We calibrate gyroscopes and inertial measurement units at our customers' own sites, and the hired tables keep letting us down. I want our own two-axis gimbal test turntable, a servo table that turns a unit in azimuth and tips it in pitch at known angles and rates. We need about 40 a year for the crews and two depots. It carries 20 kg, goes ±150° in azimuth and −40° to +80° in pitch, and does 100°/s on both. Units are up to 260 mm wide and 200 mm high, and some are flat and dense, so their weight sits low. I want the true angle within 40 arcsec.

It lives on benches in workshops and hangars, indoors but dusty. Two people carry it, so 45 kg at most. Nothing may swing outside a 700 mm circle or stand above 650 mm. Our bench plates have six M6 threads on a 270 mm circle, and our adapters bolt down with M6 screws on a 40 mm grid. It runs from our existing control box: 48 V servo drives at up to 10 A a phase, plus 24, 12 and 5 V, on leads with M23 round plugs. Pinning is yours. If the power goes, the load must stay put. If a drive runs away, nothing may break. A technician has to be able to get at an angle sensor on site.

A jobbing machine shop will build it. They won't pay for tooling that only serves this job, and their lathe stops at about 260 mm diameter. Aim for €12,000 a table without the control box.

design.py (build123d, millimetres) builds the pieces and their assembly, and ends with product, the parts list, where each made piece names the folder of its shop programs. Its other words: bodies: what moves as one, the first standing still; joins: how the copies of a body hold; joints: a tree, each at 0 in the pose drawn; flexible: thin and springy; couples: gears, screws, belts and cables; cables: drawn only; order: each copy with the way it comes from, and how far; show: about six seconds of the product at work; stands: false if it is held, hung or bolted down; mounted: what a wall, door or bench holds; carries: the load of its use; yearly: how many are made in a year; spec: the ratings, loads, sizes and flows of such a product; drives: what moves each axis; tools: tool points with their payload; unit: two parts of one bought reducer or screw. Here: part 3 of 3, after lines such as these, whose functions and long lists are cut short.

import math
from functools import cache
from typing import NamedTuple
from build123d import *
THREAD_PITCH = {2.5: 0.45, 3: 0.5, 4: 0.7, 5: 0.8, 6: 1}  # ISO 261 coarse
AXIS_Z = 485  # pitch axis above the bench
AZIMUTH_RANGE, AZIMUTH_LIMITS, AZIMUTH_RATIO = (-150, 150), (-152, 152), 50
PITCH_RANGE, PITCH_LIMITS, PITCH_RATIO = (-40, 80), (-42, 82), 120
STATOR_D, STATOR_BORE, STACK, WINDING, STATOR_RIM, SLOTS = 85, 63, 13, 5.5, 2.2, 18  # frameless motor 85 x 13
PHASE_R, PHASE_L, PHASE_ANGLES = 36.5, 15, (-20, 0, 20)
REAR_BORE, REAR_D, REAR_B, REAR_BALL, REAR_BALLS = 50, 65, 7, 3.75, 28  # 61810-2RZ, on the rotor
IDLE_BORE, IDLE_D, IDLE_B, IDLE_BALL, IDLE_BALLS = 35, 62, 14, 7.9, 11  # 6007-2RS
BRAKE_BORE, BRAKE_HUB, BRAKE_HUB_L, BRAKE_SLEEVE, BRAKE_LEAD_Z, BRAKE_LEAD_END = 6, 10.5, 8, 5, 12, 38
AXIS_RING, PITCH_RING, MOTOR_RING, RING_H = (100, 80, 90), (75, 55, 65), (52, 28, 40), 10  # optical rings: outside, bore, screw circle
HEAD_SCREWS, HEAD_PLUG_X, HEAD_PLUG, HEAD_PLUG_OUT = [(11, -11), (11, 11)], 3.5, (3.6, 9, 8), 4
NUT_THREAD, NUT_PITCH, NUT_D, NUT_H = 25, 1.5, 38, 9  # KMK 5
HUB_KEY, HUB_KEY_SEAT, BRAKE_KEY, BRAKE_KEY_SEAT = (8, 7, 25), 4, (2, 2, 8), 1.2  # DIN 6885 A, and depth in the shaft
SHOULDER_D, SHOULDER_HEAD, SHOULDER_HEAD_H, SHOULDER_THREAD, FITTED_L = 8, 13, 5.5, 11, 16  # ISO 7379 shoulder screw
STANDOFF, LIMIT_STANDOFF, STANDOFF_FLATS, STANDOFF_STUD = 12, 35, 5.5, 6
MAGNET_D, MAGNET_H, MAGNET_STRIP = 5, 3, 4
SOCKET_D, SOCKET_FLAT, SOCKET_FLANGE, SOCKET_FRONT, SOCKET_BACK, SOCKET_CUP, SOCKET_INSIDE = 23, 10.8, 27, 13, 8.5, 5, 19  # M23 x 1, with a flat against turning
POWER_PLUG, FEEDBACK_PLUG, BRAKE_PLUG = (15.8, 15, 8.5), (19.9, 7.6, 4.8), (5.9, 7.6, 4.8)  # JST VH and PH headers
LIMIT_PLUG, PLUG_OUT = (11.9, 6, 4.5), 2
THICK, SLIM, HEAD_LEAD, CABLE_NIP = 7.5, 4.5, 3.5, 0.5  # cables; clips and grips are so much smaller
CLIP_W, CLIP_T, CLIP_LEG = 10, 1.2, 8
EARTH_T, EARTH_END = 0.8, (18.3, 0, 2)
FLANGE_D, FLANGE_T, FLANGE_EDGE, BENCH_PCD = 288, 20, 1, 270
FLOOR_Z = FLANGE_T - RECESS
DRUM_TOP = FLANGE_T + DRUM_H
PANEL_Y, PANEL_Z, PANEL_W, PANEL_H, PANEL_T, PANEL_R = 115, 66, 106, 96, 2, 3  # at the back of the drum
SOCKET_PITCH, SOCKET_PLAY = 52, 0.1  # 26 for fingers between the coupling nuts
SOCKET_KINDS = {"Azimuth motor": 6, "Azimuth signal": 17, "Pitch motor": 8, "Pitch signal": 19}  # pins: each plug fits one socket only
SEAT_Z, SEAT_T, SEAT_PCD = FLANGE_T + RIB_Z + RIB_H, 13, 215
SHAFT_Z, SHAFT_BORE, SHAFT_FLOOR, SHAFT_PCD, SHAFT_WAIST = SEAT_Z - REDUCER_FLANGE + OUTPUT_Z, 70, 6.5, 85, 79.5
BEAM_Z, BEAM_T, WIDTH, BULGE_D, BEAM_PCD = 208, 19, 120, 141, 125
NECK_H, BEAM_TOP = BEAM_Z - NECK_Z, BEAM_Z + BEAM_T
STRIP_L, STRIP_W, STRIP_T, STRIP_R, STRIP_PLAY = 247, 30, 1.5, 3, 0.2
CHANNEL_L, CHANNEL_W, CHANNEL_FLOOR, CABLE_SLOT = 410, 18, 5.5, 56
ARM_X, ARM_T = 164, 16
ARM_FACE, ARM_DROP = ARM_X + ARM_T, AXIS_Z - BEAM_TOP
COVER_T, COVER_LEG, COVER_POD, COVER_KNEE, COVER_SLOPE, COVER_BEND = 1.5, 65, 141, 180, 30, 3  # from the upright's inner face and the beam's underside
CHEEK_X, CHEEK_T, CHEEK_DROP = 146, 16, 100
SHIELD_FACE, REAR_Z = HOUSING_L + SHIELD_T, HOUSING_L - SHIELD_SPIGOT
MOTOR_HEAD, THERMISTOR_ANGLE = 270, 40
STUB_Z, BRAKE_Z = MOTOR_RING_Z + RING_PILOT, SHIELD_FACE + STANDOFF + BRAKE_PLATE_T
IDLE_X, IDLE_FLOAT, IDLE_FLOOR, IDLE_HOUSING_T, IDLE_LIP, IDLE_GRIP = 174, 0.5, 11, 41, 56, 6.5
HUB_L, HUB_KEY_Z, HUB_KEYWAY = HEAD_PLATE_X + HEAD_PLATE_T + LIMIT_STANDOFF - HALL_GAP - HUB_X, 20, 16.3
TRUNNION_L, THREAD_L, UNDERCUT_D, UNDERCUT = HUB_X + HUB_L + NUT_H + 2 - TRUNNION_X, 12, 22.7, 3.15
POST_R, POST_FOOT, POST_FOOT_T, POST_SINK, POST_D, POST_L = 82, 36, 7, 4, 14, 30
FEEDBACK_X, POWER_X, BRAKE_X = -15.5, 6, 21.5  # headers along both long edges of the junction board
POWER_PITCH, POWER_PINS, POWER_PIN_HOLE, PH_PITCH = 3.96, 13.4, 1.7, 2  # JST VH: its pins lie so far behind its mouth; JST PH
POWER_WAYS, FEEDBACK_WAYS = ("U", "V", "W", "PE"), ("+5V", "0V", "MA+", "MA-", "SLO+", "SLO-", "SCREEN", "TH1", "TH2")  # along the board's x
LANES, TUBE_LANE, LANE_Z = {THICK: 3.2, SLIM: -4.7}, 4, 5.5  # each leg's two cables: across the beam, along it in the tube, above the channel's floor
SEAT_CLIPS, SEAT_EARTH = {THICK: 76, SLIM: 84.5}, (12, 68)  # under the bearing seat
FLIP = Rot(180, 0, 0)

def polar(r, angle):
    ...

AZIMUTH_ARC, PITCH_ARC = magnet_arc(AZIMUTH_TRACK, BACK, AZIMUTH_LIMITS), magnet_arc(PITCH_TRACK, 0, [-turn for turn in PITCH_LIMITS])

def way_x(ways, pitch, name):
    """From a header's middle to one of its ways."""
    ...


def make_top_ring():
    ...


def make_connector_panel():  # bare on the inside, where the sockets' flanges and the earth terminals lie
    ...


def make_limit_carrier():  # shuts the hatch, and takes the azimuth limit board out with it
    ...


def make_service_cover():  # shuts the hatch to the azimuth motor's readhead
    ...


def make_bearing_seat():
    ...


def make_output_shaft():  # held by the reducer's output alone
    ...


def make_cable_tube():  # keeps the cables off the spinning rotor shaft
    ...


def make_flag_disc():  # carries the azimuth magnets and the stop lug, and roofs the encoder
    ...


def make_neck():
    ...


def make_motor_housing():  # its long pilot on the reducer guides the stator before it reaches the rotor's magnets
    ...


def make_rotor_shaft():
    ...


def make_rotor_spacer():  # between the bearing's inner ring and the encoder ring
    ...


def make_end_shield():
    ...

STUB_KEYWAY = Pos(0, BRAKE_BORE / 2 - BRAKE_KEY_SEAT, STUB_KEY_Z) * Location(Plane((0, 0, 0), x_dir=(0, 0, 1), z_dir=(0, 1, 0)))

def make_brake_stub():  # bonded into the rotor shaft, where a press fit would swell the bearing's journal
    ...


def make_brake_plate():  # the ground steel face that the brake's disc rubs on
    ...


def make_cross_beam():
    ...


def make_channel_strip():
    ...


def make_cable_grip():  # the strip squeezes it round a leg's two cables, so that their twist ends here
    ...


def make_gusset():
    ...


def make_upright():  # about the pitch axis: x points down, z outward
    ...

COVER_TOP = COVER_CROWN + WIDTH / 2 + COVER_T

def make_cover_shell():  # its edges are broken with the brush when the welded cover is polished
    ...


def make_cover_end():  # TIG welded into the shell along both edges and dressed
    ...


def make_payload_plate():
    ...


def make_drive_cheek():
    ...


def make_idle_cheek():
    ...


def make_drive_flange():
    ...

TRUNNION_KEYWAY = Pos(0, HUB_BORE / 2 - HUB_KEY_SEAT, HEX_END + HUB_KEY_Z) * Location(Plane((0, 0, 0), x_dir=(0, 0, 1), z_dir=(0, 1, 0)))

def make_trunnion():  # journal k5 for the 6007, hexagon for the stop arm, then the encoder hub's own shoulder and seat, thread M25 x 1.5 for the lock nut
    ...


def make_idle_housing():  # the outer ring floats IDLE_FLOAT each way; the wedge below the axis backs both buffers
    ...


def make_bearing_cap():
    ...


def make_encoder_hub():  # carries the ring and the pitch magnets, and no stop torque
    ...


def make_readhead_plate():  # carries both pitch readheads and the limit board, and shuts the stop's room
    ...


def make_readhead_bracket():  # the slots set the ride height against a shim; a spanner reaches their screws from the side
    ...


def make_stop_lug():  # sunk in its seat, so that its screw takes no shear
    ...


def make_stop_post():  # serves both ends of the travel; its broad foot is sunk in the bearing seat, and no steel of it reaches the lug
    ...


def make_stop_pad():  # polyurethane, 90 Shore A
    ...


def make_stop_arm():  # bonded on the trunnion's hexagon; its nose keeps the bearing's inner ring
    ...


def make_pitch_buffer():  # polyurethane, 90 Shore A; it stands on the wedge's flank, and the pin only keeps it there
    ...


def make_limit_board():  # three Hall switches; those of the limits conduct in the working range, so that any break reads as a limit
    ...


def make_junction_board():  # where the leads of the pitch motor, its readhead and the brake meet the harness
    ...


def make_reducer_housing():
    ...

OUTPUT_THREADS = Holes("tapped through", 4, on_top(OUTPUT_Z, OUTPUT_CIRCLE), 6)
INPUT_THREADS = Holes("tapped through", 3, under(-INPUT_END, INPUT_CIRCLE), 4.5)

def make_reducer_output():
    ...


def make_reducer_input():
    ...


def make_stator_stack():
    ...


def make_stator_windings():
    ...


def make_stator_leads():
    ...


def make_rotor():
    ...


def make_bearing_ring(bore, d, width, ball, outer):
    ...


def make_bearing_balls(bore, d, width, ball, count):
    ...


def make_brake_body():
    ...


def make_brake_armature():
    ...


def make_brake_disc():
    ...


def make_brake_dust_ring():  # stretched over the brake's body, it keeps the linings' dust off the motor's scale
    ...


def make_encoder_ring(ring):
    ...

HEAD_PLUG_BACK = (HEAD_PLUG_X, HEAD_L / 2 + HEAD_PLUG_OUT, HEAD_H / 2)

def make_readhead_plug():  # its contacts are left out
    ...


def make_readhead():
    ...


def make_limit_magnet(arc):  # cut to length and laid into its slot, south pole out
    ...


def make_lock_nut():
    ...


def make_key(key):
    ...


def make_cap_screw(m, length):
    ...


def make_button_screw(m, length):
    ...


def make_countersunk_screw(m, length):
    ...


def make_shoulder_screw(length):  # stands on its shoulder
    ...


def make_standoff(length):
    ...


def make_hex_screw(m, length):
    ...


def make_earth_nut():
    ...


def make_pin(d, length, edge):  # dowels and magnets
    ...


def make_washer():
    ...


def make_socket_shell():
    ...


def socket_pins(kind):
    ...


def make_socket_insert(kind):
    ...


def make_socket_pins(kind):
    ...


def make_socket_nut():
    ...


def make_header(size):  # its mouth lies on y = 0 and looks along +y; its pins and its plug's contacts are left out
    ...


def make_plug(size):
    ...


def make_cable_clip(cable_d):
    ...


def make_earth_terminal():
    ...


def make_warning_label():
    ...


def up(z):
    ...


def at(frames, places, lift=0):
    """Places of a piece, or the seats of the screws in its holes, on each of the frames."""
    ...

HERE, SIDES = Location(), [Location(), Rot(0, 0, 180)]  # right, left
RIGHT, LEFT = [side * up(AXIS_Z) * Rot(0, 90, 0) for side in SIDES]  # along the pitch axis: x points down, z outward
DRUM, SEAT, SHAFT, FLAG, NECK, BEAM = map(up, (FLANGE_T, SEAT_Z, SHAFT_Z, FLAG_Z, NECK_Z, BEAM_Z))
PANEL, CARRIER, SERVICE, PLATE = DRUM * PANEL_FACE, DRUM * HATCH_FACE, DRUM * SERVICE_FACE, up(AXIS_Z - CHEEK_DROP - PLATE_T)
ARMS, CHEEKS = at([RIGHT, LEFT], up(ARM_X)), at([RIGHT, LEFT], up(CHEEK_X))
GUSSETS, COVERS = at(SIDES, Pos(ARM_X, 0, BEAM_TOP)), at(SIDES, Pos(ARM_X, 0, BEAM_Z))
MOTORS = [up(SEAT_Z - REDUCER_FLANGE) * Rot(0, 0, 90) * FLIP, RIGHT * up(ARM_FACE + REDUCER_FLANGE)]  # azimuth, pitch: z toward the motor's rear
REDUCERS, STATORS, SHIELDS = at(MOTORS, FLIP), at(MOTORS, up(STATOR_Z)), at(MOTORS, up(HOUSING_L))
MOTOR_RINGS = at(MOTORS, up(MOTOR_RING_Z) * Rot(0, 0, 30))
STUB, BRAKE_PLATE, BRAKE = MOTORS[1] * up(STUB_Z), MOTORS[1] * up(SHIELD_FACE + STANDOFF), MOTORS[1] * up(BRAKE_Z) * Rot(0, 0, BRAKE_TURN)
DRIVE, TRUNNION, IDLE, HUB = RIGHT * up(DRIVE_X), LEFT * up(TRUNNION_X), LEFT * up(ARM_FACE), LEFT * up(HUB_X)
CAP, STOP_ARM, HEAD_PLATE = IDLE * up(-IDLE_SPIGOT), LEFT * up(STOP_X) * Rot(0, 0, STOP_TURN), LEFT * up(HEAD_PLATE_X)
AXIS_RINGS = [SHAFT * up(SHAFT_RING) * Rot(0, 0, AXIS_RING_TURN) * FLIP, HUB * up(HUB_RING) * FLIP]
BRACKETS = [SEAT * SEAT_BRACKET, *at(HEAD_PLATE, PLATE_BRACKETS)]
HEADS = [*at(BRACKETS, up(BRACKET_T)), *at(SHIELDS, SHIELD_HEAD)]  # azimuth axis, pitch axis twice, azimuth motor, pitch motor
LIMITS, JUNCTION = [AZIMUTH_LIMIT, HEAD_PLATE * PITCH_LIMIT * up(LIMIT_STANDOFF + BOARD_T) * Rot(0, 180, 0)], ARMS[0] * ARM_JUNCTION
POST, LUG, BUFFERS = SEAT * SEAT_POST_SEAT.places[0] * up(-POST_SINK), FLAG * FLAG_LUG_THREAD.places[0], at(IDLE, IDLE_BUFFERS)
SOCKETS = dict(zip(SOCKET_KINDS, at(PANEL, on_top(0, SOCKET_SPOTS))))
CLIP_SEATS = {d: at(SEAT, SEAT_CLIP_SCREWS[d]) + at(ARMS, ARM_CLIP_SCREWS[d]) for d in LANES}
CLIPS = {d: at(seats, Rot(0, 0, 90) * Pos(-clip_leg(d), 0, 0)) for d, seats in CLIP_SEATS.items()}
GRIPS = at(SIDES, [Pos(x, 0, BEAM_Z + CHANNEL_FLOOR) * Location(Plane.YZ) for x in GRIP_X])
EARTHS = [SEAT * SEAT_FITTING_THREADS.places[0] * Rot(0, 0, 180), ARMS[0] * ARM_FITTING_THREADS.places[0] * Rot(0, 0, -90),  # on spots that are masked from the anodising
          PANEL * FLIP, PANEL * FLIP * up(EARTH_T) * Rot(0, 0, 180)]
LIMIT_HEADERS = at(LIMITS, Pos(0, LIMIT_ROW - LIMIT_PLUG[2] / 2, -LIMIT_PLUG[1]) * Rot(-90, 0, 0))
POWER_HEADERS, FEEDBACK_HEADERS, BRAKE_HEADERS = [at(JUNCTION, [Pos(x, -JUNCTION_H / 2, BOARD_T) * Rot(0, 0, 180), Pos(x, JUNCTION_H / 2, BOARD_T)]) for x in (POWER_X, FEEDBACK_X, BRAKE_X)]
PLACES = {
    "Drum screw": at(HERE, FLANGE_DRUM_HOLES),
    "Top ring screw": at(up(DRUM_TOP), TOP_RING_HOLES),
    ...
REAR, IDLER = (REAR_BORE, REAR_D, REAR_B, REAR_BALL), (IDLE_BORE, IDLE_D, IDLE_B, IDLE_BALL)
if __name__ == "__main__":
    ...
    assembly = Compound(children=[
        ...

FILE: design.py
        up(DRUM_TOP) * make_top_ring(),  # Top ring-1
        PANEL * make_connector_panel(),  # Connector panel-1
        CARRIER * make_limit_carrier(),  # Limit carrier-1
        SERVICE * make_service_cover(),  # Service cover-1
        SEAT * make_bearing_seat(),  # Bearing seat-1
        SHAFT * make_output_shaft(),  # Output shaft-1
        SHAFT * up(SHAFT_FLOOR) * make_cable_tube(),  # Cable tube-1
        FLAG * make_flag_disc(),  # Flag disc-1
        NECK * make_neck(),  # Neck-1
        BEAM * make_cross_beam(),  # Cross beam-1
        up(BEAM_TOP - STRIP_T) * make_channel_strip(),  # Channel strip-1
        *[p * make_cable_grip() for p in GRIPS],  # Cable grip
        *[p * make_gusset() for p in GUSSETS],  # Gusset
        *[p * make_upright() for p in ARMS],  # Upright
        *[p * make_cover_shell() for p in COVERS],  # Cover shell
        *[p * make_cover_end() for p in COVERS],  # Cover end
        PLATE * make_payload_plate(),  # Payload plate-1
        CHEEKS[0] * make_drive_cheek(),  # Drive cheek-1
        CHEEKS[1] * make_idle_cheek(),  # Idle cheek-1
        DRIVE * make_drive_flange(),  # Drive flange-1
        TRUNNION * make_trunnion(),  # Trunnion-1
        IDLE * make_idle_housing(),  # Idle housing-1
        CAP * make_bearing_cap(),  # Bearing cap-1
        HUB * make_encoder_hub(),  # Encoder hub-1
        HEAD_PLATE * make_readhead_plate(),  # Readhead plate-1
        *[p * make_readhead_bracket() for p in BRACKETS],  # Readhead bracket
        *[p * make_motor_housing() for p in MOTORS],  # Motor housing
        *[p * make_rotor_shaft() for p in MOTORS],  # Rotor shaft
        *[p * make_rotor_spacer() for p in at(MOTORS, up(REAR_Z + REAR_B))],  # Rotor spacer
        *[p * make_end_shield() for p in SHIELDS],  # End shield
        STUB * make_brake_stub(),  # Brake stub-1
        BRAKE_PLATE * make_brake_plate(),  # Brake plate-1
        LUG * make_stop_lug(),  # Stop lug-1
        POST * make_stop_post(),  # Stop post-1
        POST * up(POST_FOOT_T) * make_stop_pad(),  # Stop pad-1
        STOP_ARM * make_stop_arm(),  # Stop arm-1
        *[p * make_pitch_buffer() for p in BUFFERS],  # Pitch buffer
        *[p * make_limit_board() for p in LIMITS],  # Limit board
        JUNCTION * make_junction_board(),  # Junction board-1
        REDUCERS[0] * make_reducer_housing(),  # Azimuth reducer housing-1
        REDUCERS[0] * make_reducer_output(),  # Azimuth reducer output-1
        REDUCERS[0] * make_reducer_input(),  # Azimuth reducer input-1
        REDUCERS[1] * make_reducer_housing(),  # Pitch reducer housing-1
        REDUCERS[1] * make_reducer_output(),  # Pitch reducer output-1
        REDUCERS[1] * make_reducer_input(),  # Pitch reducer input-1
        *[p * make_stator_stack() for p in STATORS],  # Motor stator
        *[p * make_stator_windings() for p in STATORS],  # Motor windings
        *[p * make_stator_leads() for p in STATORS],  # Motor leads
        *[p * make_rotor() for p in STATORS],  # Motor rotor
        *[p * make_bearing_ring(*REAR, True) for p in at(MOTORS, up(REAR_Z))],  # Rotor bearing outer ring
        *[p * make_bearing_ring(*REAR, False) for p in at(MOTORS, up(REAR_Z))],  # Rotor bearing inner ring
        *[p * make_bearing_balls(*REAR, REAR_BALLS) for p in at(MOTORS, up(REAR_Z))],  # Rotor bearing balls
        LEFT * up(IDLE_X) * make_bearing_ring(*IDLER, True),  # Idle bearing outer ring-1
        LEFT * up(IDLE_X) * make_bearing_ring(*IDLER, False),  # Idle bearing inner ring-1
        LEFT * up(IDLE_X) * make_bearing_balls(*IDLER, IDLE_BALLS),  # Idle bearing balls-1
        BRAKE * make_brake_body(),  # Brake body-1
        BRAKE * make_brake_armature(),  # Brake armature-1
        MOTORS[1] * up(BRAKE_Z) * make_brake_disc(),  # Brake disc-1
        BRAKE * make_brake_dust_ring(),  # Brake dust ring-1
        STUB * STUB_KEYWAY * make_key(BRAKE_KEY),  # Brake key-1
        TRUNNION * TRUNNION_KEYWAY * make_key(HUB_KEY),  # Hub key-1
        HUB * up(HUB_L) * make_lock_nut(),  # Lock nut-1
        AXIS_RINGS[0] * make_encoder_ring(AXIS_RING),  # Axis encoder ring-1
        AXIS_RINGS[1] * make_encoder_ring(PITCH_RING),  # Pitch encoder ring-1
        *[p * make_encoder_ring(MOTOR_RING) for p in MOTOR_RINGS],  # Motor encoder ring
        *[p * make_readhead() for p in HEADS],  # Encoder readhead
        *[p * make_readhead_plug() for p in HEADS],  # Readhead plug
        FLAG * make_limit_magnet(AZIMUTH_ARC),  # Azimuth limit magnet-1
        HUB * up(HUB_L - MAGNET_H) * make_limit_magnet(PITCH_ARC),  # Pitch limit magnet-1
        *[p * make_pin(MAGNET_D, MAGNET_H, 0.2) for p in PLACES["Magnet"]],  # Magnet
        SOCKETS["Azimuth motor"] * make_socket_shell(),  # Azimuth motor socket shell-1
        SOCKETS["Azimuth motor"] * make_socket_insert("Azimuth motor"),  # Azimuth motor socket insert-1
        SOCKETS["Azimuth motor"] * make_socket_pins("Azimuth motor"),  # Azimuth motor socket pins-1
        SOCKETS["Azimuth motor"] * make_socket_nut(),  # Azimuth motor socket nut-1
        SOCKETS["Azimuth signal"] * make_socket_shell(),  # Azimuth signal socket shell-1
        SOCKETS["Azimuth signal"] * make_socket_insert("Azimuth signal"),  # Azimuth signal socket insert-1
        SOCKETS["Azimuth signal"] * make_socket_pins("Azimuth signal"),  # Azimuth signal socket pins-1
        SOCKETS["Azimuth signal"] * make_socket_nut(),  # Azimuth signal socket nut-1
        SOCKETS["Pitch motor"] * make_socket_shell(),  # Pitch motor socket shell-1
        SOCKETS["Pitch motor"] * make_socket_insert("Pitch motor"),  # Pitch motor socket insert-1
        SOCKETS["Pitch motor"] * make_socket_pins("Pitch motor"),  # Pitch motor socket pins-1
        SOCKETS["Pitch motor"] * make_socket_nut(),  # Pitch motor socket nut-1
        SOCKETS["Pitch signal"] * make_socket_shell(),  # Pitch signal socket shell-1
        SOCKETS["Pitch signal"] * make_socket_insert("Pitch signal"),  # Pitch signal socket insert-1
        SOCKETS["Pitch signal"] * make_socket_pins("Pitch signal"),  # Pitch signal socket pins-1
        SOCKETS["Pitch signal"] * make_socket_nut(),  # Pitch signal socket nut-1
        *[p * make_header(POWER_PLUG) for p in POWER_HEADERS],  # Power header
        *[p * make_plug(POWER_PLUG) for p in POWER_HEADERS],  # Power plug
        *[p * make_header(FEEDBACK_PLUG) for p in FEEDBACK_HEADERS],  # Feedback header
        *[p * make_plug(FEEDBACK_PLUG) for p in FEEDBACK_HEADERS],  # Feedback plug
        *[p * make_header(BRAKE_PLUG) for p in BRAKE_HEADERS],  # Brake header
        *[p * make_plug(BRAKE_PLUG) for p in BRAKE_HEADERS],  # Brake plug
        *[p * make_header(LIMIT_PLUG) for p in LIMIT_HEADERS],  # Limit header
        *[p * make_plug(LIMIT_PLUG) for p in LIMIT_HEADERS],  # Limit plug
        *[p * make_cable_clip(THICK) for p in CLIPS[THICK]],  # Thick cable clip
        *[p * make_cable_clip(SLIM) for p in CLIPS[SLIM]],  # Slim cable clip
        *[p * make_earth_terminal() for p in EARTHS],  # Earth terminal
        *[p * make_earth_nut() for p in PLACES["Earth nut"]],  # Earth nut
        *[p * make_warning_label() for p in PLACES["Warning label"]],  # Warning label
        *[p * make_standoff(STANDOFF) for p in PLACES["Brake standoff"]],  # Brake standoff
        *[p * make_standoff(LIMIT_STANDOFF) for p in PLACES["Limit standoff"]],  # Limit standoff
        *[p * make_standoff(STANDOFF) for p in PLACES["Junction standoff"]],  # Junction standoff
        *[p * make_washer() for p in PLACES["Bracket washer"]],  # Bracket washer
        *[p * make_washer() for p in PLACES["Brake washer"]],  # Brake washer
        *[p * make_pin(5, 16, 0.5) for p in PLACES["Shaft dowel"]],  # Shaft dowel
        *[p * make_pin(5, 12, 0.5) for p in PLACES["Neck dowel"]],  # Neck dowel
        *[p * make_pin(5, 12, 0.5) for p in PLACES["Plate dowel"]],  # Plate dowel
        *[p * make_pin(4, 8, 0.4) for p in PLACES["Cheek dowel"]],  # Cheek dowel
        *[p * make_pin(4, 8, 0.4) for p in PLACES["Readhead plate dowel"]],  # Readhead plate dowel
        *[p * make_pin(6, 16, 0.6) for p in PLACES["Trunnion dowel"]],  # Trunnion dowel
        *[p * make_pin(5, 30, 0.5) for p in PLACES["Buffer pin"]],  # Buffer pin
        *[p * make_shoulder_screw(FITTED_L) for p in PLACES["Fitted screw"]],  # Fitted screw
        *[p * make_cap_screw(6, 25) for p in PLACES["Drum screw"]],  # Drum screw
        *[p * make_cap_screw(6, 25) for p in PLACES["Upright screw"]],  # Upright screw
        *[p * make_cap_screw(6, 20) for p in PLACES["Post screw"]],  # Post screw
        *[p * make_cap_screw(6, 16) for p in PLACES["Lug screw"]],  # Lug screw
        *[p * make_cap_screw(5, 16) for p in PLACES["Seat screw"]],  # Seat screw
        *[p * make_cap_screw(5, 16) for p in PLACES["Idle cheek screw"]],  # Idle cheek screw
        *[p * make_cap_screw(5, 30) for p in PLACES["Plate screw"]],  # Plate screw
        *[p * make_cap_screw(5, 25) for p in PLACES["Beam screw"]],  # Beam screw
        *[p * make_cap_screw(5, 20) for p in PLACES["Neck screw"]],  # Neck screw
        *[p * make_cap_screw(4, 12) for p in PLACES["Output screw"]],  # Output screw
        *[p * make_cap_screw(4, 12) for p in PLACES["Drive flange screw"]],  # Drive flange screw
        *[p * make_cap_screw(4, 12) for p in PLACES["Gusset foot screw"]],  # Gusset foot screw
        *[p * make_cap_screw(4, 12) for p in PLACES["Gusset back screw"]],  # Gusset back screw
        *[p * make_cap_screw(4, 12) for p in PLACES["Shield screw"]],  # Shield screw
        *[p * make_cap_screw(4, 12) for p in PLACES["Readhead plate screw"]],  # Readhead plate screw
        *[p * make_cap_screw(4, 16) for p in PLACES["Idle housing screw"]],  # Idle housing screw
        *[p * make_cap_screw(4, 40) for p in PLACES["Reducer screw"]],  # Reducer screw
        *[p * make_cap_screw(3, 10) for p in PLACES["Brake plate screw"]],  # Brake plate screw
        *[p * make_cap_screw(3, 12) for p in PLACES["Motor ring screw"]],  # Motor ring screw
        *[p * make_cap_screw(3, 12) for p in PLACES["Axis ring screw"]],  # Axis ring screw
        *[p * make_cap_screw(3, 16) for p in PLACES["Rotor screw"]],  # Rotor screw
        *[p * make_cap_screw(3, 16) for p in PLACES["Readhead screw"]],  # Readhead screw
        *[p * make_cap_screw(3, 30) for p in PLACES["Brake screw"]],  # Brake screw
        *[p * make_hex_screw(3, 16) for p in PLACES["Bracket screw"]],  # Bracket screw
        *[p * make_countersunk_screw(4, 16) for p in PLACES["Drive cheek screw"]],  # Drive cheek screw
        *[p * make_countersunk_screw(3, 10) for p in PLACES["Cap screw"]],  # Cap screw
        *[p * make_button_screw(4, 8) for p in PLACES["Cover screw"]],  # Cover screw
        *[p * make_button_screw(4, 8) for p in PLACES["Earth screw"]],  # Earth screw
        *[p * make_button_screw(4, 10) for p in PLACES["Clip screw"]],  # Clip screw
        *[p * make_button_screw(3, 8) for p in PLACES["Top ring screw"]],  # Top ring screw
        *[p * make_button_screw(3, 8) for p in PLACES["Panel screw"]],  # Panel screw
        *[p * make_button_screw(3, 8) for p in PLACES["Carrier screw"]],  # Carrier screw
        *[p * make_button_screw(3, 6) for p in PLACES["Limit board screw"]],  # Limit board screw
        *[p * make_button_screw(3, 6) for p in PLACES["Junction board screw"]],  # Junction board screw
        *[p * make_button_screw(2.5, 6) for p in PLACES["Strip screw"]],  # Strip screw
    ])


# ================================================================ cables
def spot(place, *point):
    return tuple((place * Pos(*point)).position)


def way(place, *direction):
    return [round(v, 4) for v in Vector(spot(place, *direction)) - place.position]


def cable(d, finish, *corners):
    """Runs from corner to corner in bends of over three diameters. A body's name holds for the corners after it."""
    points, radius = [], 3.2 * d
    for c in corners:
        if isinstance(c, str):
            body = c
        else:
            points.append((body, Vector(c)))
    ways = [(b - a).normalized() for (_, a), (_, b) in zip(points, points[1:])]
    through = [(*points[0], ways[0])]
    for (body, p), a, b in zip(points[1:], ways, ways[1:]):
        half = math.radians(a.get_angle(b)) / 2
        if half < 0.01:
            through.append((body, p, a))
            continue
        run, crown = radius * math.tan(half), (b - a).normalized() * (radius / math.cos(half) - radius)
        through += [(body, p - a * run, a), *[(body, p + crown, (a + b).normalized())] * (half > 0.3), (body, p + b * run, b)]
    through.append((*points[-1], ways[-1]))
    return {"d": d, "finish": finish, "through": [[body, [round(v, 2) for v in p], [round(v, 3) for v in along]] for body, p, along in through]}


def into_plug(header, size, run, across=0):
    """The last corner before a plug, and the plug's back."""
    return [spot(header, across, PLUG_OUT + reach, size[2] / 2) for reach in (run, 0)]


def from_socket(kind, run, x=0, y=0):
    return [spot(SOCKETS[kind], x, y, -SOCKET_BACK - SOCKET_CUP - reach) for reach in (0, run)]


def from_head(k, run):
    x, y, z = HEAD_PLUG_BACK
    return [spot(HEADS[k], x, y + reach, z) for reach in (0, run)]

def from_earth(k, run):
    return [spot(EARTHS[k], EARTH_END[0] + reach, *EARTH_END[1:]) for reach in (0, run)]


def from_stator(k, angle, run):
    return [spot(STATORS[k], *polar(PHASE_R, angle), STACK + WINDING + PHASE_L + reach) for reach in (0, run)]


def service_loop(d, side, bend):
    """Through its clip under the bearing seat, down to the drum's floor, round a bend there and up the tube: some 450 of free length for the twist.
    Then through the grips in the beam's channel to the clip on the upright. Side is 1 for the right leg, -1 for the left."""
    lie, (front, low, rise) = (d - CABLE_NIP) / 2 + CLIP_T, {THICK: (-52, FLOOR_Z + 4.5, 193), SLIM: (-38, FLOOR_Z + 20, 186)}[d]
    x, y, leg = side * SEAT_CLIPS[d], side * LANES[d], side * (ARM_FACE + lie)
    return [(x, 40, SEAT_Z - lie), (x, front, SEAT_Z - lie), (x, front, low), (*bend, low), (side * TUBE_LANE, y, low),
            "yoke", (side * TUBE_LANE, y, CHANNEL_Z), (side * rise, y, CHANNEL_Z), (side * rise, y, 250), (leg, y, 269), (leg, y, 305)]


POWER, SIGNAL, THIN, WIRE, EARTH = "orange rubber", "green rubber", "grey rubber", "red silicone", "yellow plastic"
CHANNEL_Z, THICK_LEG = BEAM_Z + CHANNEL_FLOOR + LANE_Z, ARM_FACE + (THICK - CABLE_NIP) / 2 + CLIP_T
MOTOR_PINS = dict(zip(("U", "TH1", "TH2", "PE", "W", "V"), socket_pins("Azimuth motor")[0]))

# Rails, all from the control box, which fuses each of them, through the sockets at the back of the drum:
#   48 V, 10 A a phase at most (the drives' limit, which M23, JST VH and 1 mm2 wire bear): each servo drive -> its motor socket -> stator leads, on pitch by the junction board
#   24 V, 0.3 A: the pitch drive's brake output -> pitch motor socket, so that brake and motor can't be parted -> junction board (suppressor) -> brake coil
#   12 V, 40 mA an axis: controller -> signal socket -> limit board; home returns to the controller, and each limit to an inhibit input of its drive, which runs only while the switch conducts
#   5 V, 0.25 A a readhead: each drive -> its signal socket -> motor readhead, on pitch by the junction board with the winding's thermistor; -> axis readheads, which on pitch share the clock
#   Earth: azimuth motor socket -> stud on the panel -> terminal under the bearing seat; pitch motor socket -> PE way of the junction board -> terminal on the drive upright
#   The box's stop button opens the drives' contactor and the brake's 24 V, so that the brake closes.
# The four cables through the tube are jacketed, screened robot cable for +-360 degrees a metre, the signals in twisted pairs; each screen ends on its socket's shell.
# Readheads and boards unplug, and the azimuth motor's crimped pins unlatch from their socket. The leads have slack to draw out the panel and the limit carrier.
CABLES = [
    # pitch motor and brake, 4 x 1 + 2 x 0.25 mm2, with the brake's pair as a tail
    cable(THICK, POWER, "base", *from_socket("Pitch motor", 24), *service_loop(THICK, 1, (62, 26)), *into_plug(POWER_HEADERS[0], POWER_PLUG, 12)),
    cable(3, THIN, "yoke", (THICK_LEG, LANES[THICK], 298), (THICK_LEG, LANES[THICK], 305), (188, BRAKE_X, 318), *into_plug(BRAKE_HEADERS[0], BRAKE_PLUG, 9)),
    # pitch motor feedback
    cable(SLIM, SIGNAL, "base", *from_socket("Pitch signal", 17, -3, 5), (30, 84, 127), *service_loop(SLIM, 1, (8, -62)), *into_plug(FEEDBACK_HEADERS[0], FEEDBACK_PLUG, 14)),
    # pitch axis encoders, with a tail to each readhead
    cable(THICK, SIGNAL, "base", *from_socket("Pitch signal", 24, -2, -2), *service_loop(THICK, -1, (-62, 26))),
    cable(HEAD_LEAD, SIGNAL, "yoke", (-THICK_LEG, -5, 305), (-THICK_LEG, -5, 325), (-190, -41.8, 380), (-268, -41.8, 432), (-268, -41.8, 517.5), *from_head(1, 11.5)[::-1]),
    cable(HEAD_LEAD, SIGNAL, "yoke", (-THICK_LEG, -1.4, 305), (-THICK_LEG, -1.4, 335), (-186, 41.8, 380), *from_head(2, 48)[::-1]),
    # pitch limits
    cable(SLIM, THIN, "base", *from_socket("Pitch signal", 14, 5, 1), *service_loop(SLIM, -1, (-40, 44)), (-212, 10, 360), (-222, 30, 400), (-288.5, 30, 450), *into_plug(LIMIT_HEADERS[1], LIMIT_PLUG, 14.9)),
    # azimuth motor: three phases, thermistor and readhead
    *[cable(2, WIRE, "base", *from_stator(0, a, drop), (SOCKET_PITCH / 2 - MOTOR_PINS[name][0], 66, from_stator(0, a, drop)[1][2]), *from_socket("Azimuth motor", run, *MOTOR_PINS[name])[::-1])
      for name, a, drop, run in zip("WVU", PHASE_ANGLES, (18, 15, 12), (12, 14, 16))],
    cable(1.2, THIN, "base", *from_stator(0, THERMISTOR_ANGLE, 6), (42, 60, 55.5), *from_socket("Azimuth motor", 14, 0, MOTOR_PINS["TH1"][1])[::-1]),
    cable(HEAD_LEAD, SIGNAL, "base", *from_head(3, 26), (-48, 66, 50), *from_socket("Azimuth signal", 14, 3, -4)[::-1]),
    # azimuth axis encoder and limits
    cable(HEAD_LEAD, SIGNAL, "base", *from_head(0, 12), spot(HEADS[0], HEAD_PLUG_X, HEAD_PLUG_BACK[1] + 12, -60), (-56, 62, 76), *from_socket("Azimuth signal", 17, 4, 3)[::-1]),
    cable(SLIM, THIN, "base", *into_plug(LIMIT_HEADERS[0], LIMIT_PLUG, 9)[::-1], (0, 95, 142), (0, 95, 100), (10, 68, 84), (-20, 70, 62), *from_socket("Azimuth signal", 16, -4, 1)[::-1]),
    # from the pitch motor to the junction board: three phases, thermistor, readhead, brake
    *[cable(2, WIRE, "yoke", *from_stator(1, a, 7.5), (267, POWER_X + x, 420), (230, POWER_X + x, 420), *into_plug(POWER_HEADERS[1], POWER_PLUG, 24, x))
      for a, x in zip(PHASE_ANGLES, [way_x(POWER_WAYS, POWER_PITCH, name) for name in "UVW"])],
    cable(1.2, THIN, "yoke", *from_stator(1, THERMISTOR_ANGLE, 4), (262.5, 18, 424), (236, -8.5, 424), *into_plug(FEEDBACK_HEADERS[1], FEEDBACK_PLUG, 24, way_x(FEEDBACK_WAYS, PH_PITCH, "TH1") + 1)),
    cable(HEAD_LEAD, SIGNAL, "yoke", *from_head(4, 44), *into_plug(FEEDBACK_HEADERS[1], FEEDBACK_PLUG, 28, way_x(FEEDBACK_WAYS, PH_PITCH, "MA-"))),
    cable(3, THIN, "yoke", spot(BRAKE, 0, -BRAKE_LEAD_END, BRAKE_LEAD_Z), spot(BRAKE, 0, -BRAKE_LEAD_END - 16, BRAKE_LEAD_Z), (262, 24, 417), *into_plug(BRAKE_HEADERS[1], BRAKE_PLUG, 24)),
    # earth, 1.5 mm2 in the drum and 1 mm2 from the motor side's own PE way
    cable(2.5, EARTH, "base", *from_earth(3, 16), (36, 84, 80), *from_socket("Azimuth motor", 17, *MOTOR_PINS["PE"])[::-1]),
    cable(2.5, EARTH, "base", *from_earth(2, 10), (-28, 90, 86), (-15, 68, 96), *from_earth(0, 9)[::-1]),
    cable(2.5, EARTH, "yoke", *from_earth(1, 14), *into_plug(POWER_HEADERS[1], POWER_PLUG, 16, way_x(POWER_WAYS, POWER_PITCH, "PE"))),
]


# ================================================================ product
def copies(name, part=None):
    """All copies of a piece in PLACES, or the first (0: azimuth, right) or second half (1: pitch, left) of them."""
    names = [f"{name}-{k + 1}" for k in range(len(PLACES[name]))]
    return names if part is None else names[part * len(names) // 2:(part + 1) * len(names) // 2]


def nth(k, *names):
    return [f"{name}-{k}" for name in names]


def some(name, *numbers):
    return [f"{name}-{k}" for k in numbers]


def put(names, place, travel=60, direction=(0, 0, 1)):
    """These come in along an axis of that place."""
    return {"put": names if isinstance(names, list) else [names], "from": way(place, *direction), "travel": travel}


def fit(name, part=None, numbers=None, travel=60):
    """Screws, dowels and the like come in along their own axis."""
    names = some(name, *numbers) if numbers else copies(name, part)
    return put(names, PLACES[name][int(names[0].rpartition("-")[2]) - 1], travel)


def group(name, *steps):
    return {"group": name, "steps": list(steps)}


def made(material, finish, *names, **more):
    return {name: {"folder": name.lower().replace(" ", "_"), "material": material, "finish": finish, **more} for name in names}


def unit(bought, *parts):
    return {name: {"bought": bought, "material": material, "finish": finish, "grams": grams, **(more[0] if more else {})} for name, material, finish, grams, *more in parts}


def standard(bought, finish, *names):
    return {name: {"bought": bought, "finish": finish} for name in names}


def thread(male, d, pitch, start, end):
    return {"male": male, "d": d, "pitch": pitch, "from": start, "to": end}


def tapped(holes):
    return {"threads": [thread(False, holes.size, THREAD_PITCH[holes.size], spot(p, 0, 0, 0), spot(p, 0, 0, -holes.depth)) for p in holes.places]}


def reducer(axis, ratio, rated):
    return unit(f"strain wave reducer, sealed hollow unit 25 with piloted output on crossed rollers for 258 N m of tilt, {ratio} to 1, {rated} N m, bore 29", (f"{axis} reducer housing", "alloy steel", "grey steel", 1428),
                (f"{axis} reducer output", "bearing steel", "bright steel", 420, tapped(OUTPUT_THREADS)), (f"{axis} reducer input", "alloy steel", "bright steel", 200, tapped(INPUT_THREADS)))


def socket(name, amps, pin_grams):
    return unit(f"M23 circular aviation connector, screened panel socket with flat, {SOCKET_KINDS[name]} removable crimp pins, {amps} A",
                (f"{name} socket shell", "zinc alloy, nickel plated", "nickel", 21, {"threads": [thread(True, SOCKET_D, 1, [0, 0, 0], [0, 0, SOCKET_FRONT])]}),
                (f"{name} socket insert", "phenolic", "black plastic", 3.4), (f"{name} socket pins", "brass, silver plated", "brass", pin_grams),
                (f"{name} socket nut", "brass, nickel plated", "nickel", 3.7, {"threads": [thread(False, SOCKET_D, 1, [0, 0, PANEL_T], [0, 0, PANEL_T + 2])]}))


def standoffs(length, grams, *names):
    threads = {"threads": [thread(True, 3, 0.5, [0, 0, -0.75], [0, 0, -STANDOFF_STUD]), thread(False, 3, 0.5, [0, 0, length], [0, 0, length - STANDOFF_STUD])]}
    return unit(f"male-female hexagon standoff M3 x {length} + 6, 5.5 across flats, brass", *[(f"{name} standoff", "brass", "brass", grams, threads) for name in names])


def connector(name, series, grams):
    return unit(f"keyed wire-to-board connector {series}", (f"{name} header", "tinned brass pins in nylon", "white plastic", grams), (f"{name} plug", "nylon with crimp contacts", "white plastic", grams))


def head_steps(n, place):
    return [put(nth(n, "Encoder readhead", "Readhead plug"), place), fit("Readhead screw", numbers=(2 * n - 1, 2 * n))]


def bracket_steps(n, direction):
    """An axis readhead on its bracket, once the ring runs in its bearing."""
    pair = (2 * n - 1, 2 * n)
    return [group(f"readhead {n}", {"put": nth(n, "Readhead bracket")}, *head_steps(n, HEADS[n - 1])), put(f"@readhead {n}", HEADS[n - 1], 40, direction),
            fit("Bracket washer", numbers=pair), fit("Bracket screw", numbers=pair)]


def motor_steps(k):
    """Reducer and motor set onto the piece that carries them; k is 0 for azimuth, 1 for pitch. The rotor is screwed on in the open, and the stator goes over it."""
    axis, n, rear = ("Azimuth", "Pitch")[k], k + 1, MOTORS[k]
    return [put(nth(1, f"{axis} reducer housing", f"{axis} reducer output", f"{axis} reducer input"), rear),
            group(f"{axis} rotor", {"put": nth(n, "Rotor shaft")}, put(nth(n, "Motor rotor"), rear, 60, (0, 0, -1))), put(f"@{axis} rotor", rear), fit("Rotor screw", k),
            group(f"{axis} stator", {"put": nth(n, "Motor housing")}, put(nth(n, "Motor stator", "Motor windings", "Motor leads"), rear)), put(f"@{axis} stator", rear, 80), fit("Reducer screw", k, travel=90),
            put(nth(n, "Rotor bearing outer ring", "Rotor bearing inner ring", "Rotor bearing balls"), rear), put(nth(n, "End shield"), rear), fit("Shield screw", k),
            put(nth(n, "Rotor spacer"), rear), put(nth(n, "Motor encoder ring"), rear), fit("Motor ring screw", k), *head_steps(n + 3, rear)]


def limit_board_steps(k):
    n = k + 1
    return [group(f"limit board {n}", {"put": nth(n, "Limit board")}, put(nth(n, "Limit header", "Limit plug"), LIMITS[k], 20, (0, 0, -1))), put(f"@limit board {n}", (HERE, LEFT)[k]), fit("Limit board screw", k)]


def clip_steps(n):
    """Clips 1 and 2 hang under the bearing seat, 3 and 4 lie on the uprights."""
    return [put(nth(n, "Thick cable clip", "Slim cable clip"), CLIP_SEATS[THICK][n - 1], 20), fit("Clip screw", numbers=(n, n + 4))]


def junction_steps():
    headers = [put(nth(k, f"{name} header", f"{name} plug"), JUNCTION, 20) for name in ("Power", "Feedback", "Brake") for k in (1, 2)]
    return [fit("Junction standoff"), group("junction board", {"put": ["Junction board-1"]}, *headers), put("@junction board", JUNCTION), fit("Junction board screw")]


def motor_fixed(k):
    n = k + 1
    return [*nth(n, "Motor housing", "Motor stator", "Motor windings", "Motor leads", "End shield", "Rotor bearing outer ring", "Rotor bearing balls"), *copies("Reducer screw", k), *copies("Shield screw", k)]


def motor_turning(k):
    return [*nth(k + 1, "Rotor shaft", "Motor rotor", "Rotor bearing inner ring", "Rotor spacer", "Motor encoder ring"), *copies("Rotor screw", k), *copies("Motor ring screw", k)]


BLACK, BRIGHT, DARK, BARE = "#24262c anodised aluminium", "stainless steel", "blackened steel", "aluminium"
SOCKET_PARTS, CHEEK_COPIES = ("shell", "insert", "pins"), nth(1, "Drive cheek", "Idle cheek")

product = {
    "name": "Dual-axis gimbal test turntable",
    "yearly": 40,
    "pieces": {
        **made("aluminium 6061-T6", BLACK, "Base flange", "Drum", "Limit carrier", "Bearing seat", "Flag disc", "Neck", "Cross beam", "Gusset", "Upright", "Payload plate", "Drive cheek", "Idle cheek"),
        **made("aluminium 6061-T6", BARE, "Cable tube", "Motor housing", "End shield", "Idle housing", "Bearing cap", "Encoder hub", "Readhead plate", "Readhead bracket"),
        **made("aluminium 5052-H32", BLACK, "Top ring", "Connector panel", "Service cover", "Channel strip", "Cover shell", "Cover end"),
        **made("steel C45", DARK, "Output shaft", "Drive flange", "Rotor shaft", "Rotor spacer", "Brake stub", "Brake plate", "Stop lug", "Stop post", "Stop arm"),
        **made("steel C45", DARK, "Trunnion", threads=[thread(True, NUT_THREAD, NUT_PITCH, [0, 0, TRUNNION_L], [0, 0, TRUNNION_L - THREAD_L])]),
        **made("TPU", "black rubber", "Stop pad", "Pitch buffer"),
        **made("rubber NBR", "black rubber", "Cable grip"),
        **made("FR4", "green", "Limit board", "Junction board"),
        **reducer("Azimuth", AZIMUTH_RATIO, 39),
        **reducer("Pitch", PITCH_RATIO, 67),
        **unit("frameless torque motor 85 x 13, bore 51, 1.4 N m, 48 V", ("Motor stator", "laminated silicon steel", "steel", 164), ("Motor windings", "copper, potted", "copper", 168),
               ("Motor rotor", "steel ring with neodymium magnets", "nickel", 120), ("Motor leads", "copper wire in ptfe", "red plastic", 1)),
        **unit("sealed thin section bearing 61810-2RZ, 50 x 65 x 7, radial, 6.1 kN", ("Rotor bearing outer ring", "bearing steel", "ground steel", 23.6), ("Rotor bearing inner ring", "bearing steel", "ground steel", 20.7),
               ("Rotor bearing balls", "steel balls in a brass cage", "brass", 6.9)),
        **unit("deep groove ball bearing 6007-2RS, 35 x 62 x 14, 10.3 kN", ("Idle bearing outer ring", "bearing steel", "ground steel", 76), ("Idle bearing inner ring", "bearing steel", "ground steel", 48),
               ("Idle bearing balls", "steel balls in a steel cage", "steel", 28)),
        **unit("spring-applied brake 0.5 N m, 24 V, bore 6, 46 x 25", ("Brake body", "mild steel S235", "zinc steel", 148), ("Brake armature", "mild steel S235", "grey steel", 29),
               ("Brake disc", "steel hub, aluminium disc with linings", "black linings", 13)),
        **unit("rubber dust ring for a brake of 46, 9 wide", ("Brake dust ring", "rubber NBR", "black rubber", 2.7)),
        **unit("optical encoder ring 100 x 80 x 10, absolute scale", ("Axis encoder ring", "stainless steel", BRIGHT, 210)),
        **unit("optical encoder ring 75 x 55 x 10, absolute scale", ("Pitch encoder ring", "stainless steel", BRIGHT, 150)),
        **unit("optical encoder ring 52 x 28 x 10, absolute scale", ("Motor encoder ring", "stainless steel", BRIGHT, 110)),
        **unit("optical encoder readhead with keyed plug, absolute 26 bit, BiSS-C, 5 V 0.25 A", ("Encoder readhead", "aluminium", "#b07a2a paint", 18), ("Readhead plug", "nylon with crimp contacts", "black plastic", 0.5)),
        **unit("bearing nut with integral lock KMK 5, M25 x 1.5", ("Lock nut", "steel", "zinc steel", 40, {"threads": [thread(False, NUT_THREAD, NUT_PITCH, [0, 0, 0], [0, 0, NUT_H])]})),
        **unit("parallel key DIN6885 A 8 x 7 x 25, steel C45", ("Hub key", "steel C45", "bright steel", 10.2)),
        **unit("parallel key DIN6885 A 2 x 2 x 8, steel C45", ("Brake key", "steel C45", "bright steel", 0.24)),
        **unit(f"shoulder screw {SHOULDER_D} x {FITTED_L}, M6, ISO 7379, 12.9",
               ("Fitted screw", "alloy steel 12.9", DARK, 13.5, {"threads": [thread(True, 6, 1, [0, 0, -2.6], [0, 0, -SHOULDER_THREAD])]})),
        **standoffs(STANDOFF, 2.7, "Brake", "Junction"),
        **standoffs(LIMIT_STANDOFF, 7.7, "Limit"),
        **socket("Azimuth motor", 20, 3.9),
        **socket("Azimuth signal", 7, 2.8),
        **socket("Pitch motor", 20, 5.2),
        **socket("Pitch signal", 7, 3.1),
        **connector("Power", "JST VH, 4 ways, 10 A", 1.5),
        **connector("Feedback", "JST PH, 9 ways, 2 A", 0.5),
        **connector("Brake", "JST PH, 2 ways, 2 A", 0.2),
        **connector("Limit", "JST PH, 5 ways, 2 A", 0.3),
        **unit("nylon P-clip 7 mm, 10 wide, M4, black", ("Thick cable clip", "pa6", "black plastic", 0.7, {"flexible": True})),
        **unit("nylon P-clip 4 mm, 10 wide, M4, black", ("Slim cable clip", "pa6", "black plastic", 0.55, {"flexible": True})),
        **unit("crimp ring terminal M4, 1.5-2.5 mm2", ("Earth terminal", "copper, tinned", "tin", 0.8)),
        **unit("self-adhesive warning label 80 x 50", ("Warning label", "pvc", "#e4e4ea plastic", 1)),
        **unit("rubber-bonded neodymium magnet strip 4 x 3, 550 long", ("Azimuth limit magnet", "neodymium powder in rubber", "black rubber", 35)),
        **unit("rubber-bonded neodymium magnet strip 4 x 3, 97 long", ("Pitch limit magnet", "neodymium powder in rubber", "black rubber", 6.2)),
        **standard("MAGNET 5x3", "nickel", "Magnet"),  # for home, south pole toward the Hall switch
        **standard("ISO7089 M3", BRIGHT, "Brake washer", "Bracket washer"),
        **standard("ISO4032 M4", BRIGHT, "Earth nut"),
        **standard("ISO2338 6x16", "steel", "Trunnion dowel"),
        **standard("ISO2338 5x30", "steel", "Buffer pin"),
        **standard("ISO2338 5x16", "steel", "Shaft dowel"),
        **standard("ISO2338 5x12", "steel", "Neck dowel", "Plate dowel"),
        **standard("ISO2338 4x8", "steel", "Cheek dowel", "Readhead plate dowel"),
        # all screws go in with medium thread locker
        **standard("ISO4762 M6x25", DARK, "Drum screw", "Upright screw"),
        **standard("ISO4762 M6x20", DARK, "Post screw"),
        **standard("ISO4762 M6x16", DARK, "Lug screw"),
        **standard("ISO4762 M5x16", DARK, "Seat screw", "Idle cheek screw"),
        **standard("ISO4762 M5x30", DARK, "Plate screw"),
        **standard("ISO4762 M5x25", DARK, "Beam screw"),
        **standard("ISO4762 M5x20", DARK, "Neck screw"),
        **standard("ISO4762 M4x12", DARK, "Output screw", "Drive flange screw", "Gusset foot screw", "Gusset back screw", "Shield screw", "Readhead plate screw"),
        **standard("ISO4762 M4x16", DARK, "Idle housing screw"),
        **standard("ISO4762 M4x40", DARK, "Reducer screw"),
        **standard("ISO4762 M3x10", DARK, "Brake plate screw"),
        **standard("ISO4762 M3x12", DARK, "Motor ring screw", "Axis ring screw"),
        **standard("ISO4762 M3x16", DARK, "Rotor screw", "Readhead screw"),
        **standard("ISO4762 M3x30", DARK, "Brake screw"),
        **standard("ISO4017 M3x16", BRIGHT, "Bracket screw"),
        **standard("ISO10642 M4x16", DARK, "Drive cheek screw"),
        **standard("ISO10642 M3x10", DARK, "Cap screw"),
        **standard("ISO7380 M4x8", BRIGHT, "Cover screw", "Earth screw"),
        **standard("ISO7380 M4x10", BRIGHT, "Clip screw"),
        **standard("ISO7380 M3x8", BRIGHT, "Top ring screw", "Panel screw", "Carrier screw"),
        **standard("ISO7380 M3x6", BRIGHT, "Limit board screw", "Junction board screw"),
        **standard("ISO7380 M2.5x6", BRIGHT, "Strip screw"),
    },
    "bodies": {  # the balls of a bearing stand with one of its rings
        "base": ["Base flange-1"],
        "yoke": [
            *nth(1, "Azimuth reducer output", "Output shaft", "Cable tube", "Axis encoder ring", "Flag disc", "Azimuth limit magnet", "Magnet", "Stop lug", "Lug screw", "Neck", "Cross beam", "Channel strip",
                 "Pitch reducer housing", "Brake plate", "Brake body", "Brake armature", "Brake dust ring", "Junction board", "Idle housing", "Bearing cap", "Idle bearing outer ring", "Readhead plate"),
            *nth(2, "Limit board", "Limit header", "Limit plug", "Earth terminal", "Earth screw"),
            *[c for k in (1, 2) for c in nth(k, "Gusset", "Upright", "Cover shell", "Cover end", "Pitch buffer", "Power header", "Power plug", "Feedback header", "Feedback plug", "Brake header", "Brake plug")],
            *[c for name in ("Output screw", "Shaft dowel", "Neck screw", "Neck dowel", "Beam screw", "Strip screw", "Gusset foot screw", "Gusset back screw", "Upright screw", "Fitted screw", "Cover screw",
                             "Idle housing screw", "Cap screw", "Buffer pin", "Readhead plate screw", "Readhead plate dowel", "Brake standoff", "Brake plate screw", "Brake washer", "Brake screw",
                             "Limit standoff", "Junction standoff", "Junction board screw") for c in copies(name)],
            *some("Cable grip", 1, 2, 3, 4), *some("Thick cable clip", 3, 4), *some("Slim cable clip", 3, 4), *some("Clip screw", 3, 4, 7, 8),
            *some("Readhead bracket", 2, 3), *some("Bracket washer", 3, 4, 5, 6), *some("Bracket screw", 3, 4, 5, 6),
            *some("Encoder readhead", 2, 3, 5), *some("Readhead plug", 2, 3, 5), *some("Readhead screw", 3, 4, 5, 6, 9, 10),
            *copies("Limit board screw", 1), *copies("Axis ring screw", 0), *motor_fixed(1)],
        "cradle": [
            *nth(1, "Payload plate", "Drive cheek", "Idle cheek", "Drive flange", "Pitch reducer output", "Trunnion", "Idle bearing inner ring", "Idle bearing balls", "Stop arm", "Encoder hub", "Hub key",
                 "Lock nut", "Pitch encoder ring", "Pitch limit magnet"), "Magnet-2", *copies("Axis ring screw", 1),
            *[c for name in ("Plate screw", "Plate dowel", "Drive cheek screw", "Idle cheek screw", "Cheek dowel", "Trunnion dowel", "Drive flange screw", "Warning label") for c in copies(name)]],
        "azimuth rotor": ["Azimuth reducer input-1", *motor_turning(0)],
        "pitch rotor": [*nth(1, "Pitch reducer input", "Brake stub", "Brake key", "Brake disc"), *motor_turning(1)],
    },
    "joins": [
        *[[f"{a}-{k}", f"{b}-{k}", how] for k in (1, 2) for a, b, how in (
            ("Motor stator", "Motor housing", "glue"), ("Motor rotor", "Rotor shaft", "glue"), ("Rotor bearing inner ring", "Rotor shaft", "press"),
            ("Cover end", "Cover shell", "weld"), ("Limit header", "Limit board", "solder"))],
        *[[f"{name} header-{k}", "Junction board-1", "solder"] for name in ("Power", "Feedback", "Brake") for k in (1, 2)],
        *[[f"{name} socket {a}-1", f"{name} socket {b}-1", "press"] for name in SOCKET_KINDS for a, b in (("insert", "shell"), ("pins", "insert"))],  # they latch in the bought socket
        ["Cable tube-1", "Output shaft-1", "glue"], ["Brake stub-1", "Rotor shaft-2", "glue"], ["Stop arm-1", "Trunnion-1", "glue"], ["Idle bearing inner ring-1", "Trunnion-1", "press"],
        ["Magnet-1", "Flag disc-1", "glue"], ["Azimuth limit magnet-1", "Flag disc-1", "glue"], ["Magnet-2", "Encoder hub-1", "glue"], ["Pitch limit magnet-1", "Encoder hub-1", "glue"],
        ["Stop pad-1", "Stop post-1", "press"], ["Pitch buffer-1", "Buffer pin-1", "press"], ["Pitch buffer-2", "Buffer pin-2", "press"], ["Brake dust ring-1", "Brake body-1", "press"],
        *[[grip, "Cross beam-1", "glue"] for grip in some("Cable grip", 1, 2, 3, 4)],
        ["Warning label-1", "Drive cheek-1", "glue"], ["Warning label-2", "Idle cheek-1", "glue"],
        # the m6 dowels are driven into H7 holes, a transition fit
        ["Shaft dowel-1", "Output shaft-1", "press"], ["Neck dowel-1", "Neck-1", "press"], ["Cheek dowel-1", "Drive cheek-1", "press"],
        *[[dowel, holder, "press"] for k, holder in enumerate(CHEEK_COPIES) for dowel in copies("Plate dowel", k)],
        *[[dowel, f"{holder}-1", "press"] for name, holder in (("Trunnion dowel", "Trunnion"), ("Readhead plate dowel", "Idle housing"), ("Buffer pin", "Idle housing"))
          for dowel in copies(name)],
    ],
    "joints": [  # the ranges are the controller's: the limit switches lie 2 degrees beyond them, the azimuth pad 6 and the pitch buffers 14
        {"name": "azimuth", "type": "hinge", "on": "base", "moves": "yoke", "at": [0, 0, SHAFT_Z], "axis": [0, 0, 1], "range": AZIMUTH_RANGE},
        {"name": "pitch", "type": "hinge", "on": "yoke", "moves": "cradle", "at": [0, 0, AXIS_Z], "axis": [1, 0, 0], "range": PITCH_RANGE},
        {"name": "azimuth rotor", "type": "hinge", "on": "base", "moves": "azimuth rotor", "at": spot(STATORS[0], 0, 0, 0), "axis": [0, 0, 1]},
        {"name": "pitch rotor", "type": "hinge", "on": "yoke", "moves": "pitch rotor", "at": spot(STATORS[1], 0, 0, 0), "axis": [1, 0, 0]},
    ],
    "couples": [
        {"follows": "azimuth rotor", "drive": "azimuth", "ratio": -AZIMUTH_RATIO, "between": ["Azimuth reducer input-1", "Azimuth reducer output-1"], "unit": True},
        {"follows": "pitch rotor", "drive": "pitch", "ratio": -PITCH_RATIO, "between": ["Pitch reducer input-1", "Pitch reducer output-1"], "unit": True},
    ],
    "drives": [  # rated: the reducer's; peak: 1.5 N m at the drives' 10 A, through 70 % and 65 % efficiency
        {"joint": "azimuth", "by": ["Motor stator-1", "Motor rotor-1"], "rated": 39, "peak": 52, "speed": 100, "brake": False},
        {"joint": "pitch", "by": ["Motor stator-2", "Motor rotor-2"], "rated": 67, "peak": 117, "speed": 100, "brake": True},  # it holds 60 N m, with the reducer's friction some 85, against 23 of load
    ],
    "tools": [{"on": "Payload plate-1", "at": [0, 0, AXIS_Z - CHEEK_DROP], "payload_kg": 20}],
    "carries": [{"on": ["Payload plate-1"], "newtons": 200}],
    "cables": CABLES,
    "order": [
        {"put": ["Drum-1"]},
        group("azimuth unit", {"put": ["Bearing seat-1"]}, *motor_steps(0),
              group("output shaft", {"put": ["Output shaft-1"]}, put("Cable tube-1", HERE, 150), put("Axis encoder ring-1", FLIP, 130), fit("Axis ring screw", 0, travel=130)),
              put("@output shaft", HERE, 150), fit("Output screw"), *bracket_steps(1, (1, 0, 0)), put("Stop post-1", HERE), fit("Post screw"), put("Stop pad-1", HERE)),
        put("@azimuth unit", HERE, 170), fit("Seat screw"), fit("Shaft dowel"),
        group("flag", {"put": ["Flag disc-1"]}, put(nth(1, "Azimuth limit magnet", "Magnet", "Stop lug"), FLIP), fit("Lug screw")), put("@flag", HERE),
        put("Top ring-1", HERE), fit("Top ring screw"), put("Neck-1", HERE), fit("Neck screw"), fit("Neck dowel"),
        put("Cross beam-1", HERE), fit("Beam screw"), put(some("Gusset", 1, 2), HERE), fit("Gusset foot screw"),
        group("idle arm", {"put": ["Upright-2"]},
              group("idle bearing", {"put": ["Idle housing-1"]}, fit("Buffer pin"), fit("Readhead plate dowel"),
                    put(nth(1, "Idle bearing outer ring", "Idle bearing inner ring", "Idle bearing balls"), LEFT * FLIP), put("Bearing cap-1", LEFT * FLIP), fit("Cap screw")),
              put("@idle bearing", LEFT), fit("Idle housing screw"), put(some("Pitch buffer", 1, 2), LEFT),
              group("trunnion", {"put": ["Trunnion-1"]}, fit("Trunnion dowel")), put("@trunnion", LEFT * FLIP, 130), put("Stop arm-1", LEFT, 100), put("Hub key-1", TRUNNION * TRUNNION_KEYWAY, 10),
              put("Readhead plate-1", LEFT), fit("Readhead plate screw"), fit("Limit standoff"),
              group("encoder hub", {"put": ["Encoder hub-1"]}, put(["Pitch limit magnet-1", "Magnet-2"], LEFT), put("Pitch encoder ring-1", LEFT * FLIP), fit("Axis ring screw", 1)),
              put("@encoder hub", LEFT), put("Lock nut-1", LEFT), *bracket_steps(2, (1, 0, 0)), *bracket_steps(3, (1, 0, 0)), *limit_board_steps(1)),
        put("@idle arm", LEFT), fit("Fitted screw", 1), fit("Upright screw", 1), fit("Gusset back screw", 1),
        group("cradle", {"put": ["Payload plate-1"]},
              *[step for k, name in enumerate(CHEEK_COPIES) for step in (group(f"cheek {k + 1}", {"put": [name]}, fit("Plate dowel", k)), put(f"@cheek {k + 1}", HERE))], fit("Plate screw")),
        put("@cradle", RIGHT, 20), fit("Idle cheek screw"),
        group("drive arm", {"put": ["Upright-1"]}, *motor_steps(1), put("Brake stub-1", STUB), put("Brake key-1", STUB * STUB_KEYWAY, 10),
              fit("Brake standoff"), put("Brake plate-1", STUB), fit("Brake plate screw"),
              group("brake", {"put": nth(1, "Brake body", "Brake armature", "Brake disc")}, put("Brake dust ring-1", STUB * FLIP)), put("@brake", STUB), fit("Brake washer"), fit("Brake screw"),
              put("Drive flange-1", DRIVE * FLIP), fit("Drive flange screw"), *junction_steps(), put("Earth terminal-2", RIGHT), fit("Earth screw", numbers=(2,))),
        fit("Cheek dowel"), put("@drive arm", RIGHT), fit("Fitted screw", 0), fit("Upright screw", 0), fit("Gusset back screw", 0), fit("Drive cheek screw"),
        fit("Warning label", 0, travel=20), fit("Warning label", 1, travel=20),
        group("limit drawer", {"put": ["Limit carrier-1"]}, *limit_board_steps(0)), put("@limit drawer", PANEL), fit("Carrier screw", 0),
        put("Service cover-1", SERVICE), fit("Carrier screw", 1),
        # the harness comes crimped to the panel, goes plugs first through window, tube and channel, and is clipped from the drum's open foot
        group("panel", {"put": ["Connector panel-1"]},
              *[step for name in SOCKET_KINDS for step in (put(nth(1, *[f"{name} socket {part}" for part in SOCKET_PARTS]), PANEL, 30, (0, 0, -1)), put(f"{name} socket nut-1", PANEL, 30))],
              fit("Earth screw", numbers=(3,)), put("Earth terminal-3", EARTHS[2], 30), put("Earth terminal-4", EARTHS[3], 30), fit("Earth nut")),
        put("@panel", PANEL), fit("Panel screw"), *[step for n in (1, 2, 3, 4) for step in clip_steps(n)], put("Earth terminal-1", FLIP, 20), fit("Earth screw", numbers=(1,)),
        put(some("Cable grip", 1, 2, 3, 4), HERE), put("Channel strip-1", HERE), fit("Strip screw"), put("Base flange-1", FLIP), fit("Drum screw"),
        *[step for k, side in enumerate((RIGHT, LEFT)) for step in (
            group(f"cover {k + 1}", {"put": nth(k + 1, "Cover shell")}, put(nth(k + 1, "Cover end"), side, 100)), put(f"@cover {k + 1}", side, 160),
            fit("Cover screw", numbers=range(8 * k + 1, 8 * k + 5)), fit("Cover screw", numbers=range(8 * k + 5, 8 * k + 9)))],
    ],
    "show": [
        {"move": {"pitch": 80}, "seconds": 1},
        {"move": {"azimuth": 90, "pitch": -40}, "seconds": 1.4},
        {"move": {"azimuth": -90, "pitch": 45}, "seconds": 2.2},
        {"move": {"azimuth": 0, "pitch": 0}, "seconds": 1.2},
    ],
    "stands": False,
    "mounted": ["Base flange-1"],
    "spec": {"grams": 38400, "volts": 48, "size": [2 * (ARM_X + COVER_POD), FLANGE_D, BEAM_Z + COVER_TOP],
             "mates": [["Base flange-1", f"PCD {BENCH_PCD}"], ["Payload plate-1", "M6"]],
             "loads": [{"on": "Payload plate-1", "newtons": 200, "way": [0, 0, -1]}]},
}
